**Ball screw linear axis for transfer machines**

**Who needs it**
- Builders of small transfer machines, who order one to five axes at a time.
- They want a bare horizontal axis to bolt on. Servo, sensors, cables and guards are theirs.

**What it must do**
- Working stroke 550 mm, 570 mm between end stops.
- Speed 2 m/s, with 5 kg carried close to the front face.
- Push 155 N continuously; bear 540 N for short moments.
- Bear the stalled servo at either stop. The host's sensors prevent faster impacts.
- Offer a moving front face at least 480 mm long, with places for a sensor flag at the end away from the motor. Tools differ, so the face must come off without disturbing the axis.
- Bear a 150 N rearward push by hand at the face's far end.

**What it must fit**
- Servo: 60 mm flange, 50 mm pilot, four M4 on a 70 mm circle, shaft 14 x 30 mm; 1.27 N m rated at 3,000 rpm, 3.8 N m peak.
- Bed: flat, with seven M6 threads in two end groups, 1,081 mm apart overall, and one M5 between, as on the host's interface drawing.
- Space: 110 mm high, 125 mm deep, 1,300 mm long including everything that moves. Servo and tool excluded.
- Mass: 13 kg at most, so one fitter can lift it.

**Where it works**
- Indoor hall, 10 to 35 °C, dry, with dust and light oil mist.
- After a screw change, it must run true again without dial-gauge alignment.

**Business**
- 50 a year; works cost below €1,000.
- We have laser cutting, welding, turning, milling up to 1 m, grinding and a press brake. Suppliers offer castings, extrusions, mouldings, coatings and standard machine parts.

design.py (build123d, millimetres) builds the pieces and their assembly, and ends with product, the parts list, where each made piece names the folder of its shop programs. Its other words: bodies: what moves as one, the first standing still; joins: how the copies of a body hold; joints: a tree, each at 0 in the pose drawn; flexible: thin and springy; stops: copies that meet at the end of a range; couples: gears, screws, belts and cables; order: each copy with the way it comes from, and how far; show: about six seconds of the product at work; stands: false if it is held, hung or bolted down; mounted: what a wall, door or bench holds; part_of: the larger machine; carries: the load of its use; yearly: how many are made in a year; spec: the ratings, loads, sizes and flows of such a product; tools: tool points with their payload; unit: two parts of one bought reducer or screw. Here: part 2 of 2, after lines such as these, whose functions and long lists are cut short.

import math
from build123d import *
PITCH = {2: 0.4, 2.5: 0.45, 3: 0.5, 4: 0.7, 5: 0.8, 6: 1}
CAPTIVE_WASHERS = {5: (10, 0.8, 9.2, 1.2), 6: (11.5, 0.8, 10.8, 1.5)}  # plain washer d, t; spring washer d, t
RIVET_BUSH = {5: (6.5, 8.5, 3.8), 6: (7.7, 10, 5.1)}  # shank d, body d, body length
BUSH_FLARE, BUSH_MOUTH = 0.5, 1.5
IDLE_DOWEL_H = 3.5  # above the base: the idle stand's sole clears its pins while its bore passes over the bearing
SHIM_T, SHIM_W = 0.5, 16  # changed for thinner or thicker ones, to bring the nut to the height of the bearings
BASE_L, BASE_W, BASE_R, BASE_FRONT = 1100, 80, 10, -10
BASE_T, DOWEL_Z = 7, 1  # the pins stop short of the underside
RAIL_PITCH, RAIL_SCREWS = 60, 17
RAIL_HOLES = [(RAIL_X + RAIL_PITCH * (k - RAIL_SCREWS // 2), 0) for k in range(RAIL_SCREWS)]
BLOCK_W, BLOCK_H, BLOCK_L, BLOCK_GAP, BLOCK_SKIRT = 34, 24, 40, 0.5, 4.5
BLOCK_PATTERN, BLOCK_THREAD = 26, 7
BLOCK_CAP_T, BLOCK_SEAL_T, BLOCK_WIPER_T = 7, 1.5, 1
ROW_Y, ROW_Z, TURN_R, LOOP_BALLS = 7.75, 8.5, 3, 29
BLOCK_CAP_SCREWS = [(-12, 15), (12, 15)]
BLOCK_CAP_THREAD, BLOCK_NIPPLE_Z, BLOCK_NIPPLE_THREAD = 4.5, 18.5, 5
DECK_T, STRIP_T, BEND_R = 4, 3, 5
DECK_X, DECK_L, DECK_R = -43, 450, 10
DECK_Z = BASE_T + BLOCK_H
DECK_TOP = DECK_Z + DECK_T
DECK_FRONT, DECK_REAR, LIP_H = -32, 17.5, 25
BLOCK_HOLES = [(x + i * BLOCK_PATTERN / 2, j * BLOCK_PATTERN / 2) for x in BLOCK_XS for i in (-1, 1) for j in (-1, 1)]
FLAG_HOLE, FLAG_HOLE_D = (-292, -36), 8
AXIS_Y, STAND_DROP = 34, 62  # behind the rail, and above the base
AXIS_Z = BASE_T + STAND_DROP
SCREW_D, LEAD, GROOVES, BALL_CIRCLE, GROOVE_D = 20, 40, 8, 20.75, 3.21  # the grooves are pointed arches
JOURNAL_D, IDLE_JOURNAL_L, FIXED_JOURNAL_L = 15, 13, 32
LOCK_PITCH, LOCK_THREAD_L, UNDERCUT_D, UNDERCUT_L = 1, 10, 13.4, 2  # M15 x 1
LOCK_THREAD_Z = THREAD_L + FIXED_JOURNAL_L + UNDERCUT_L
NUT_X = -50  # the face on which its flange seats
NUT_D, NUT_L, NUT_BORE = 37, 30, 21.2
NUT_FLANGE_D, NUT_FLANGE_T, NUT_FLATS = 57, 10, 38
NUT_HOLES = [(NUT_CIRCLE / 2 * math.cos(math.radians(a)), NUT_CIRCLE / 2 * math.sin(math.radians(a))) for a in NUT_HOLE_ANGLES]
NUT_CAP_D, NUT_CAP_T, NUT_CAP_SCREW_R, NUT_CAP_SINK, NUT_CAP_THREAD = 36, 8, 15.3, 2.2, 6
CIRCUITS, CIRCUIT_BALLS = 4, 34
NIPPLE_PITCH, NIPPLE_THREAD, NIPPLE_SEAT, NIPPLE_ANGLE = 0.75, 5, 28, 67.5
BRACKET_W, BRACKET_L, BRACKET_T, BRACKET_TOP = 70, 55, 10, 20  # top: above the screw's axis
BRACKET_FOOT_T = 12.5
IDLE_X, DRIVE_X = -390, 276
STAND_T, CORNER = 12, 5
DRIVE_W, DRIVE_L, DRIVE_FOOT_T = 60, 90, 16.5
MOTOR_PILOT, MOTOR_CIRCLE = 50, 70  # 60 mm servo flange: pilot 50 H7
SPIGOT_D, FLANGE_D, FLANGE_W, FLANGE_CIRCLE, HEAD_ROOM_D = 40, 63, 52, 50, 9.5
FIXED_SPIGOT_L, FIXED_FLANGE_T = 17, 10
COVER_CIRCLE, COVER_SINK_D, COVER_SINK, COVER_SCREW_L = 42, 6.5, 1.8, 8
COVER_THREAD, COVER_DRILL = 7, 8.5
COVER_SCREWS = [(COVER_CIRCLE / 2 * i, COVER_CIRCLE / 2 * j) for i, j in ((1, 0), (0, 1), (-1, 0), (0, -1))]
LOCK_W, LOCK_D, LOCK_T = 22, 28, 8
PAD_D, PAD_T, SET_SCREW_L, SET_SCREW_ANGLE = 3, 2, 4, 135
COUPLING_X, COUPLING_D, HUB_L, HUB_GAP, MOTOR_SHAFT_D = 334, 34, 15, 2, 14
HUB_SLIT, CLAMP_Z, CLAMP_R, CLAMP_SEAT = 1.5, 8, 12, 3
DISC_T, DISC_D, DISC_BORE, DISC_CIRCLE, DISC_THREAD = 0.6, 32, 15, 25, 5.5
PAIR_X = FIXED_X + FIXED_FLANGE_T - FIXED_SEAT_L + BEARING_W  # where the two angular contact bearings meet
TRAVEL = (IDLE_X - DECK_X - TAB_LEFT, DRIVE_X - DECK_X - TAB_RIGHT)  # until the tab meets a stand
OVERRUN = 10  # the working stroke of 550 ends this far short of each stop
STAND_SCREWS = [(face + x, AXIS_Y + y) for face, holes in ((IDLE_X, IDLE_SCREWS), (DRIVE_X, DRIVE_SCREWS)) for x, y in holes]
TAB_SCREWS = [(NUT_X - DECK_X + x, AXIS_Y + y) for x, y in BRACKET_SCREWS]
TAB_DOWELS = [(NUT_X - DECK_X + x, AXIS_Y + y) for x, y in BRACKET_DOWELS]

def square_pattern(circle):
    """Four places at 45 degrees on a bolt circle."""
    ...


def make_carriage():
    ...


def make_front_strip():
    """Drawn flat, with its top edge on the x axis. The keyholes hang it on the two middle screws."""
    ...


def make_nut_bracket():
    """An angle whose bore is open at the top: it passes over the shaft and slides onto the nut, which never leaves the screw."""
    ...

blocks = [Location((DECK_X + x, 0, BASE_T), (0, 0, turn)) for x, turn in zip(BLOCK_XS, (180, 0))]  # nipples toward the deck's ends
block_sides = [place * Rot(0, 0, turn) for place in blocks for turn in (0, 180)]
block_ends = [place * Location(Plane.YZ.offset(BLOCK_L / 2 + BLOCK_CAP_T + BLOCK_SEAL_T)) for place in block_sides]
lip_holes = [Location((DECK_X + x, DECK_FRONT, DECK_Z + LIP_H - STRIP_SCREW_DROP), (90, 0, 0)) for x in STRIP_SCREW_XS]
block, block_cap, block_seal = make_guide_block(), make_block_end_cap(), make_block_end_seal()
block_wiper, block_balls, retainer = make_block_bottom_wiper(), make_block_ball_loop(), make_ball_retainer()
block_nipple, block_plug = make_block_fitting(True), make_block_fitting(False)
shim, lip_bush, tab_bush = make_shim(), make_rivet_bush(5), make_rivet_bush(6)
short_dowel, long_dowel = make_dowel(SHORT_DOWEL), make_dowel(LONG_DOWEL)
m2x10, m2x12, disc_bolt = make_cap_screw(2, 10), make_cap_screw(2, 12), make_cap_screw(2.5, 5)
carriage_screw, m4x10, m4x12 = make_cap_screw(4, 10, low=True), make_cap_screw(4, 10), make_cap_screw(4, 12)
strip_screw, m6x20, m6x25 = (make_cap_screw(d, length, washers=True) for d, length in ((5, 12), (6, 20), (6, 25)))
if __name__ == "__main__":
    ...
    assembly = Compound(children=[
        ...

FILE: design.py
        *[place * block for place in blocks],  # Guide block
        *[place * block_balls for place in block_sides],  # Block ball loop
        *[place * retainer for place in block_sides],  # Ball retainer
        *[place * block_wiper for place in block_sides],  # Block bottom wiper
        *[place * Pos(BLOCK_L / 2, 0, 0) * block_cap for place in block_sides],  # Block end cap
        *[place * Pos(BLOCK_L / 2 + BLOCK_CAP_T, 0, 0) * block_seal for place in block_sides],  # Block end seal
        *[end * Pos(y, z) * m2x12 for end in block_ends for y, z in BLOCK_CAP_SCREWS],  # Block cap screw
        *[end * Pos(0, BLOCK_NIPPLE_Z) * block_nipple for end in block_ends[0::2]],  # Block nipple
        *[end * Pos(0, BLOCK_NIPPLE_Z) * block_plug for end in block_ends[1::2]],  # Block plug

        Location((DECK_X, 0, DECK_Z)) * make_carriage(),  # Carriage-1
        *[Location((DECK_X + x, y, DECK_TOP)) * carriage_screw for x, y in BLOCK_HOLES],  # Carriage screw
        *[Location((DECK_X + x, y, DECK_TOP)) * tab_bush for x, y in TAB_SCREWS],  # Tab rivet bush
        *[place * lip_bush for place in lip_holes],  # Lip rivet bush
        *[Location((DECK_X + x, y, DECK_Z)) * long_dowel for x, y in TAB_DOWELS],  # Nut bracket dowel
        *[Location((NUT_X, AXIS_Y, DECK_TOP + SHIM_T / 2), (turn, 0, 0)) * shim for turn in (0, 180)],  # Shim
        Location((NUT_X, AXIS_Y, AXIS_Z)) * make_nut_bracket(),  # Nut bracket-1
        *[Location((DECK_X + x, y, DECK_TOP + SHIM_T + BRACKET_FOOT_T)) * m6x25 for x, y in TAB_SCREWS],  # Nut bracket screw
        Location((DECK_X, DECK_FRONT, DECK_Z + LIP_H), (90, 0, 0)) * make_front_strip(),  # Front strip-1
        *[place * Pos(0, 0, STRIP_T) * strip_screw for place in lip_holes],  # Strip screw
    ])


def copies(piece, last, first=1):
    return [f"{piece}-{k}" for k in range(first, last + 1)]


def block_parts(n):
    """All that comes with guide block n."""
    counts = {"Guide block": 1, "Block ball loop": 2, "Ball retainer": 2, "Block bottom wiper": 2, "Block end cap": 2, "Block end seal": 2,
              "Block cap screw": 4, "Block nipple": 1, "Block plug": 1}
    return [copy for piece, count in counts.items() for copy in copies(piece, n * count, (n - 1) * count + 1)]


def bearing_parts(name, n):
    return [f"{name} bearing {part}-{n}" for part in ("outer ring", "balls", "inner ring")]


def washer_screw(d, length):
    reach = length - CAPTIVE_WASHERS[d][1] - CAPTIVE_WASHERS[d][3]
    return {"bought": f"socket cap screw M{d}x{length} with captive spring and plain washers", "material": "bolt steel 23MnB4", "finish": BLACK,
            "threads": shank(d, reach)}


def rivet_bush(d):
    return {"bought": f"serrated rivet bush M{d} for {DECK_T} mm sheet", "material": "free-cutting steel 11SMnPb30", "finish": "zinc steel", "set": True,
            "threads": tapped(d, [(0, 0, -BUSH_MOUTH)], (0, 0, BUSH_MOUTH - DECK_T - RIVET_BUSH[d][2]))}


def tapped(d, starts, way, pitch=None):
    return [{"male": False, "d": d, "pitch": pitch or PITCH[d], "from": list(start), "to": [a + b for a, b in zip(start, way)]} for start in starts]


def shank(d, length, pitch=None):
    return [{"male": True, "d": d, "pitch": pitch or PITCH[d], "from": [0, 0, 0], "to": [0, 0, -length]}]


def hub_threads(way):
    bolts = [(x, y, way * HUB_GAP / 2) for x, y in square_pattern(DISC_CIRCLE) if way * x * y < 0]
    return tapped(4, [(-CLAMP_R, -HUB_SLIT / 2, way * CLAMP_Z)], (0, -10, 0)) + tapped(2.5, bolts, (0, 0, way * (DISC_THREAD - HUB_GAP / 2)))


def put(parts, way, travel):
    return {"put": parts, "from": way, "travel": travel}


ABOVE, BELOW, FRONT, REAR, LEFT, RIGHT = [0, 0, 1], [0, 0, -1], [0, -1, 0], [0, 1, 0], [-1, 0, 0], [1, 0, 0]
ALUMINIUM, HARD_STEEL, BLACK, BRIGHT = "aluminium 6061-T6", "bearing steel 100Cr6", "blackened steel", "#cdd3dc steel"
SHEET_STEEL = "structural steel S355"  # the cold-forming grade S355MC
TRACK_STEEL = "hardened shaft steel"  # carbon steel with induction-hardened tracks
BALL_SCREW = "rolled ball screw 20 x 40, class C7, with flanged end-cap nut, not preloaded, and machined ends"
GUIDE = "linear guide size 15: profile rail 1006 long with two ball blocks"
FIXED_UNIT = "fixed support unit FK15, with a preloaded 7002 pair, sealed and greased for life"
LOCK_NUT = "lock nut M15 x 1 with set screw and brass pad, supplied with the FK15"
IDLE_BEARING = "deep groove ball bearing 6002 ZZ, 15 x 32 x 9, greased for life, supplied with the FF15"
COUPLING = "clamping disc coupling 34 x 32, bores 12 and 14, 6 N m"  # 1.5 times the torque at peak thrust
NUT_PARTS = ["Ball nut-1", *copies("Nut ball circuit", CIRCUITS), *copies("Nut end cap", 2), *copies("Nut wiper", 2), *copies("Nut cap screw", 4)]
COUPLING_PARTS = ["Coupling output hub-1", "Coupling input hub-1", "Coupling disc pack-1", *copies("Coupling bolt", 4), *copies("Coupling clamp screw", 2)]
BASE_PINS = copies("Rail pin", 2) + copies("Stand dowel", 2) + copies("Idle stand dowel", 2)
BUSHES = copies("Tab rivet bush", 4) + copies("Lip rivet bush", 4)
MM_PER_DEGREE = -LEAD / 360  # a right-hand screw that turns about +x draws its nut toward -x
# The host's 400 W servo gives 2 m/s at 3,000 rpm. At 90% its rated torque pushes with 180 N, of which seals, bearings and guide take 25.
PAYLOAD_KG, RATED_THRUST, PEAK_THRUST, SERVO_TORQUE, HAND_FORCE = 5, 155, 540, 1.27, 150

product = {
    "name": "Ball screw linear axis",
    "yearly": 50,
    "part_of": "transfer machine",
    "pieces": {
        "Base plate": {"folder": "base_plate", "material": "mild steel S235", "finish": "#a6a8aa nickel steel",
                       "threads": tapped(4, [(x, y, BASE_T) for x, y in RAIL_HOLES], (0, 0, -BASE_T))
                       + tapped(6, [(x, y, BASE_T) for x, y in STAND_SCREWS], (0, 0, -BASE_T))},
        "Idle stand": {"folder": "idle_stand", "material": ALUMINIUM, "finish": "aluminium",
                       "threads": tapped(5, [(0, y, z) for y, z in square_pattern(FLANGE_CIRCLE)], (-STAND_T, 0, 0))},
        "Drive stand": {"folder": "drive_stand", "material": ALUMINIUM, "finish": "aluminium",
                        "threads": tapped(5, [(0, y, z) for y, z in square_pattern(FLANGE_CIRCLE)], (STAND_T, 0, 0))
                        + tapped(4, [(DRIVE_L, y, z) for y, z in square_pattern(MOTOR_CIRCLE)], (-STAND_T, 0, 0))},
        "Carriage": {"folder": "carriage", "material": SHEET_STEEL, "finish": "zinc steel"},
        "Front strip": {"folder": "front_strip", "material": SHEET_STEEL, "finish": "zinc steel"},
        "Shim": {"folder": "shim", "material": "stainless steel 304", "finish": "stainless steel"},
        "Nut bracket": {"folder": "nut_bracket", "material": ALUMINIUM, "finish": "aluminium",
                        "threads": tapped(5, [(0, y, z) for y, z in NUT_HOLES], (-BRACKET_T, 0, 0))},

        "Screw shaft": {"bought": BALL_SCREW, "material": TRACK_STEEL, "finish": BRIGHT, "grams": 1520,
                        "threads": [{"male": True, "d": JOURNAL_D, "pitch": LOCK_PITCH, "from": [0, 0, LOCK_THREAD_Z], "to": [0, 0, LOCK_THREAD_Z + LOCK_THREAD_L]}]},
        "Ball nut": {"bought": BALL_SCREW, "material": "case-hardening steel 16MnCr5", "finish": "#b9bcc2 steel", "grams": 210,
                     "threads": tapped(6, [(0, -NIPPLE_SEAT, -NUT_FLANGE_T / 2)], (0, NIPPLE_THREAD + 2, 0), NIPPLE_PITCH)
                     + tapped(2, [(way * NUT_CAP_SCREW_R, 0, 0) for way in (-1, 1)], (0, 0, -NUT_CAP_THREAD))
                     + tapped(2, [(way * NUT_CAP_SCREW_R, 0, -NUT_L) for way in (-1, 1)], (0, 0, NUT_CAP_THREAD))},
        "Nut ball circuit": {"bought": BALL_SCREW, "material": HARD_STEEL, "finish": BRIGHT, "grams": 4.5},
        "Nut end cap": {"bought": BALL_SCREW, "material": "acetal (POM)", "finish": "black plastic", "grams": 6},
        "Nut wiper": {"bought": BALL_SCREW, "material": "PA6", "finish": "black plastic", "grams": 1},
        "Nut cap screw": {"bought": BALL_SCREW, "finish": BLACK, "grams": 0.4, "threads": shank(2, 10)},
        "Grease nipple": {"bought": "angled grease nipple M6 x 0.75, 67.5 degrees", "material": "brass C360", "finish": "chrome", "grams": 8,
                          "threads": shank(6, NIPPLE_THREAD, NIPPLE_PITCH)},

        "Rail": {"bought": GUIDE, "material": TRACK_STEEL, "finish": BRIGHT, "grams": 1350},
        "Guide block": {"bought": GUIDE, "material": HARD_STEEL, "finish": "steel", "grams": 140,
                        "threads": tapped(4, [(x, y, BLOCK_H) for x, y in square_pattern(BLOCK_PATTERN * math.sqrt(2))], (0, 0, -BLOCK_THREAD))
                        + tapped(2, [(BLOCK_L / 2, y, z) for y, z in BLOCK_CAP_SCREWS], (-BLOCK_CAP_THREAD, 0, 0))
                        + tapped(2, [(-BLOCK_L / 2, y, z) for y, z in BLOCK_CAP_SCREWS], (BLOCK_CAP_THREAD, 0, 0))},
        "Block ball loop": {"bought": GUIDE, "material": HARD_STEEL, "finish": BRIGHT, "grams": 4},
        "Ball retainer": {"bought": GUIDE, "material": "spring steel", "finish": "steel", "grams": 0.2},
        "Block bottom wiper": {"bought": GUIDE, "material": "rubber NBR", "finish": "black rubber", "grams": 0.4},
        "Block end cap": {"bought": GUIDE, "material": "acetal (POM)", "finish": "black plastic", "grams": 4,
                          "threads": tapped(4, [(BLOCK_CAP_T, 0, BLOCK_NIPPLE_Z)], (-BLOCK_NIPPLE_THREAD, 0, 0))},
        "Block end seal": {"bought": GUIDE, "material": "rubber NBR", "finish": "black rubber", "grams": 1},
        "Block cap screw": {"bought": GUIDE, "finish": BLACK, "grams": 0.4, "threads": shank(2, 12)},
        "Block nipple": {"bought": GUIDE, "finish": "chrome", "grams": 1, "threads": shank(4, BLOCK_NIPPLE_THREAD)},
        "Block plug": {"bought": GUIDE, "finish": "chrome", "grams": 1, "threads": shank(4, BLOCK_NIPPLE_THREAD)},

        "Fixed housing": {"bought": FIXED_UNIT, "material": "steel C45", "finish": BLACK, "grams": 205,
                          "threads": tapped(3, [(x, y, FIXED_FLANGE_T) for x, y in COVER_SCREWS], (0, 0, -COVER_THREAD))},
        "Bearing cover": {"bought": FIXED_UNIT, "material": "steel C45", "finish": BLACK, "grams": 60},
        "Cover screw": {"bought": FIXED_UNIT, "finish": BLACK, "grams": 0.6, "threads": shank(3, COVER_SCREW_L)},
        "Lip seal": {"bought": FIXED_UNIT, "material": "rubber NBR", "finish": "black rubber", "grams": 2},
        "Fixed bearing outer ring": {"bought": FIXED_UNIT, "material": HARD_STEEL, "finish": "steel", "grams": 15},
        "Fixed bearing balls": {"bought": FIXED_UNIT, "material": HARD_STEEL, "finish": BRIGHT, "grams": 6},
        "Fixed bearing inner ring": {"bought": FIXED_UNIT, "material": HARD_STEEL, "finish": "steel", "grams": 10},
        "Collar": {"bought": "hardened collar 15 x 20 x 8, supplied with the FK15", "material": "steel C45", "finish": BLACK, "grams": 8},
        "Lock nut": {"bought": LOCK_NUT, "material": "steel C45", "finish": BLACK, "grams": 18,
                     "threads": tapped(JOURNAL_D, [(0, 0, 0)], (0, 0, LOCK_T), LOCK_PITCH)
                     + tapped(4, [(*square_pattern(LOCK_D)[0], LOCK_T / 2)], (*square_pattern(JOURNAL_D - LOCK_D)[0], 0))},
        "Lock pad": {"bought": LOCK_NUT, "material": "brass C360", "finish": "brass", "grams": 0.1},
        "Set screw": {"bought": LOCK_NUT, "finish": BLACK, "grams": 0.3, "threads": shank(4, SET_SCREW_L)},
        "Idle housing": {"bought": "floating support unit FF15, housing", "material": "steel C45", "finish": BLACK, "grams": 135},
        "Idle bearing outer ring": {"bought": IDLE_BEARING, "material": HARD_STEEL, "finish": "steel", "grams": 16},
        "Idle bearing balls": {"bought": IDLE_BEARING, "material": HARD_STEEL, "finish": BRIGHT, "grams": 6},
        "Idle bearing inner ring": {"bought": IDLE_BEARING, "material": HARD_STEEL, "finish": "steel", "grams": 10},
        "Retaining ring": {"bought": "circlip DIN 471 15 x 1", "material": "spring steel", "finish": BLACK, "grams": 0.7, "flexible": True},

        "Coupling output hub": {"bought": COUPLING, "material": "aluminium 7075-T6", "finish": "aluminium", "grams": 30, "threads": hub_threads(-1)},
        "Coupling input hub": {"bought": COUPLING, "material": "aluminium 7075-T6", "finish": "aluminium", "grams": 28, "threads": hub_threads(1)},
        "Coupling disc pack": {"bought": COUPLING, "material": "stainless spring steel 301", "finish": "steel", "grams": 3},
        "Coupling bolt": {"bought": COUPLING, "finish": BLACK, "grams": 0.5, "threads": shank(2.5, 5)},
        "Coupling clamp screw": {"bought": COUPLING, "finish": BLACK, "grams": 2, "threads": shank(4, 10)},

        "Label": {"bought": "self-adhesive polyester label 24 x 12", "material": "PET", "finish": "white plastic", "grams": 0.1},
        "Rail pin": {"bought": "ISO2338 4x8"},
        "Idle stand dowel": {"bought": "ISO2338 4x8"},
        "Stand dowel": {"bought": "ISO2338 4x12"},
        "Nut bracket dowel": {"bought": "ISO2338 4x12"},
        "Tab rivet bush": rivet_bush(6),
        "Lip rivet bush": rivet_bush(5),
        # Screws without a spring washer are set with medium threadlocker
        "Rail screw": {"bought": "ISO4762 M4x12", "finish": "zinc steel"},
        "Carriage screw": {"bought": "low head socket cap screw DIN 7984 M4x10", "material": "bolt steel 23MnB4", "finish": BLACK, "threads": shank(4, 10)},
        "Fixed housing screw": {"bought": "ISO4762 M5x20", "finish": BLACK},
        "Idle housing screw": {"bought": "ISO4762 M5x12", "finish": BLACK},
        "Flange screw": {"bought": "ISO4762 M5x20", "finish": BLACK},
        "Stand screw": washer_screw(6, 25),
        "Idle stand screw": washer_screw(6, 20),
        "Nut bracket screw": washer_screw(6, 25),
        "Strip screw": washer_screw(5, 12),
    },
    "bodies": {
        "frame": ["Base plate-1"],
        "screw": ["Screw shaft-1", *copies("Fixed bearing inner ring", 2), *copies("Fixed bearing balls", 2), *copies("Collar", 2), "Lock nut-1",
                  "Lock pad-1", "Set screw-1", "Idle bearing inner ring-1", "Idle bearing balls-1", "Retaining ring-1", *COUPLING_PARTS],
        "carriage": ["Carriage-1", *block_parts(1), *block_parts(2), *copies("Carriage screw", 8), *BUSHES, *copies("Shim", 2),
                     "Nut bracket-1", *copies("Nut bracket dowel", 2), *copies("Nut bracket screw", 4), *NUT_PARTS, "Grease nipple-1",
                     *copies("Flange screw", 4), "Front strip-1", *copies("Strip screw", 4)],
    },
    "joins": [
        *[[pin, "Base plate-1", "press"] for pin in BASE_PINS],
        *[[pin, "Carriage-1", "press"] for pin in copies("Nut bracket dowel", 2)],
        *[[bush, "Carriage-1", "stake"] for bush in BUSHES],
        ["Lip seal-1", "Fixed housing-1", "press"],
        ["Lip seal-2", "Bearing cover-1", "press"],
        ["Idle bearing inner ring-1", "Screw shaft-1", "press"],
        ["Retaining ring-1", "Screw shaft-1", "snap"],  # spread with pliers and let into its groove
        ["Coupling output hub-1", "Screw shaft-1", "clamp"],
        ["Label-1", "Base plate-1", "glue"],
    ],
    "joints": [
        {"name": "screw", "type": "hinge", "on": "frame", "moves": "screw", "at": [PAIR_X, AXIS_Y, AXIS_Z], "axis": RIGHT,
         "range": [TRAVEL[1] / MM_PER_DEGREE, TRAVEL[0] / MM_PER_DEGREE]},
        {"name": "travel", "type": "slide", "on": "frame", "moves": "carriage", "at": [DECK_X, 0, BASE_T + ROW_Z], "axis": RIGHT, "range": list(TRAVEL)},
    ],
    "couples": [{"follows": "travel", "drive": "screw", "ratio": MM_PER_DEGREE, "between": ["Ball nut-1", "Screw shaft-1"], "unit": True}],
    # The stops bear the servo's stalled thrust; the host's limit sensors keep the carriage from meeting them at speed.
    "stops": [{"joint": "travel", "at": TRAVEL[0], "between": ["Carriage-1", "Idle stand-1"]},
              {"joint": "travel", "at": TRAVEL[1], "between": ["Carriage-1", "Drive stand-1"]}],
    "tools": [{"on": "Front strip-1", "at": [DECK_X, DECK_FRONT - STRIP_T, DECK_TOP], "payload_kg": PAYLOAD_KG}],
    "carries": [{"on": ["Front strip-1"], "newtons": 10 * PAYLOAD_KG}],
    "stands": False,  # the base is bolted into the host machine
    "mounted": ["Base plate-1"],
    # The axis is supplied bare: servo, encoder, limit sensors, supply, cables and the guard over screw and pinch points are the host's.
    # Every screw is fully tightened at its own step.
    "order": [
        {"put": ["Base plate-1"]},
        put(BASE_PINS, ABOVE, 20),
        put(["Rail-1"], ABOVE, 30),
        put(copies("Rail screw", RAIL_SCREWS), ABOVE, 30),
        put(block_parts(1), LEFT, 400),
        put(block_parts(2), RIGHT, 450),
        put(["Drive stand-1"], ABOVE, 60),
        put(copies("Stand screw", 4), ABOVE, 100),
        {"group": "fixed unit", "steps": [  # its supplier builds it so and packs it with grease; it is fitted unopened
            {"put": ["Fixed housing-1", "Lip seal-1"]},
            put(bearing_parts("Fixed", 1), RIGHT, 40),
            put(bearing_parts("Fixed", 2), RIGHT, 40),
            put(["Bearing cover-1", "Lip seal-2"], RIGHT, 20),
            put(copies("Cover screw", 4), RIGHT, 20)]},
        {"put": ["@fixed unit"], "path": [[25, 0, 0], [0, 0, 70]]},
        put(copies("Fixed housing screw", 4), RIGHT, 30),
        {"group": "deck", "steps": [
            {"put": ["Carriage-1"]},
            put(copies("Tab rivet bush", 4), BELOW, 20),
            put(copies("Lip rivet bush", 4), REAR, 20),
            put(copies("Nut bracket dowel", 2), ABOVE, 20),
            put(copies("Shim", 2), ABOVE, 40),  # chosen to suit the measured thickness of the tab
            put(["Nut bracket-1"], ABOVE, 40),
            put(copies("Nut bracket screw", 4), ABOVE, 70)]},
        {"group": "screw set", "steps": [
            {"put": ["Screw shaft-1", *NUT_PARTS]},
            put(bearing_parts("Idle", 1), LEFT, 50),  # pressed by its inner ring, with the bare shaft backed at its other end
            put(["Retaining ring-1"], LEFT, 40),
            {"put": ["@deck"], "path": [[-35, 0, 0], [0, 0, -60]]},
            put(copies("Flange screw", 4), RIGHT, 40),
            put(["Collar-1"], RIGHT, 80)]},
        {"put": ["@screw set"], "path": [[-65, 0, 0], [0, 0, 90]]},  # the deck lies on the blocks, and rolls the journal into its unit
        {"put": ["Idle stand-1"], "path": [[0, 0, IDLE_DOWEL_H + 0.2], [-180, 0, 0]]},
        put(copies("Idle stand screw", 2), ABOVE, 100),
        put(["Idle housing-1"], LEFT, 50),
        put(copies("Idle housing screw", 4), LEFT, 50),
        put(["Collar-2"], RIGHT, 80),
        put(["Lock nut-1", "Lock pad-1", "Set screw-1"], RIGHT, 80),
        put(copies("Carriage screw", 8), ABOVE, 40),  # the nut on its shaft has centred and squared the deck, within the play of these holes
        put(COUPLING_PARTS, RIGHT, 60),
        put(["Grease nipple-1"], FRONT, 50),
        put(["Front strip-1"], FRONT, 20),
        put(copies("Strip screw", 4), FRONT, 20),
        put(["Label-1"], ABOVE, 20),
    ],
    "show": [
        {"move": {"screw": (TRAVEL[1] - OVERRUN) / MM_PER_DEGREE}, "seconds": 1.5},
        {"move": {"screw": (TRAVEL[0] + OVERRUN) / MM_PER_DEGREE}, "seconds": 3},
        {"move": {"screw": 0}, "seconds": 1.5},
    ],
    "spec": {
        "size": [BASE_L, 112, AXIS_Z + DRIVE_W / 2],
        "grams": 10000,
        "mates": [["Drive stand-1", f"PCD {MOTOR_CIRCLE}"]],
        "work": [{"drive": "screw", "by": "motor", "out": "travel", "travel": TRAVEL[1] - TRAVEL[0], "newtons": RATED_THRUST,
                  "rated": 1000 * SERVO_TORQUE}],  # the motor is the host's
        "loads": [{"on": "Front strip-1", "newtons": PEAK_THRUST, "way": RIGHT},
                  {"on": "Front strip-1", "newtons": HAND_FORCE, "way": REAR, "at": [DECK_X + FLAG_HOLE[0], DECK_FRONT - STRIP_T, DECK_TOP]},
                  {"on": "Idle stand-1", "newtons": PEAK_THRUST, "way": LEFT, "at": [IDLE_X, AXIS_Y, DECK_TOP]},
                  {"on": "Drive stand-1", "newtons": PEAK_THRUST, "way": RIGHT, "at": [DRIVE_X, AXIS_Y, DECK_TOP]}],
    },
}
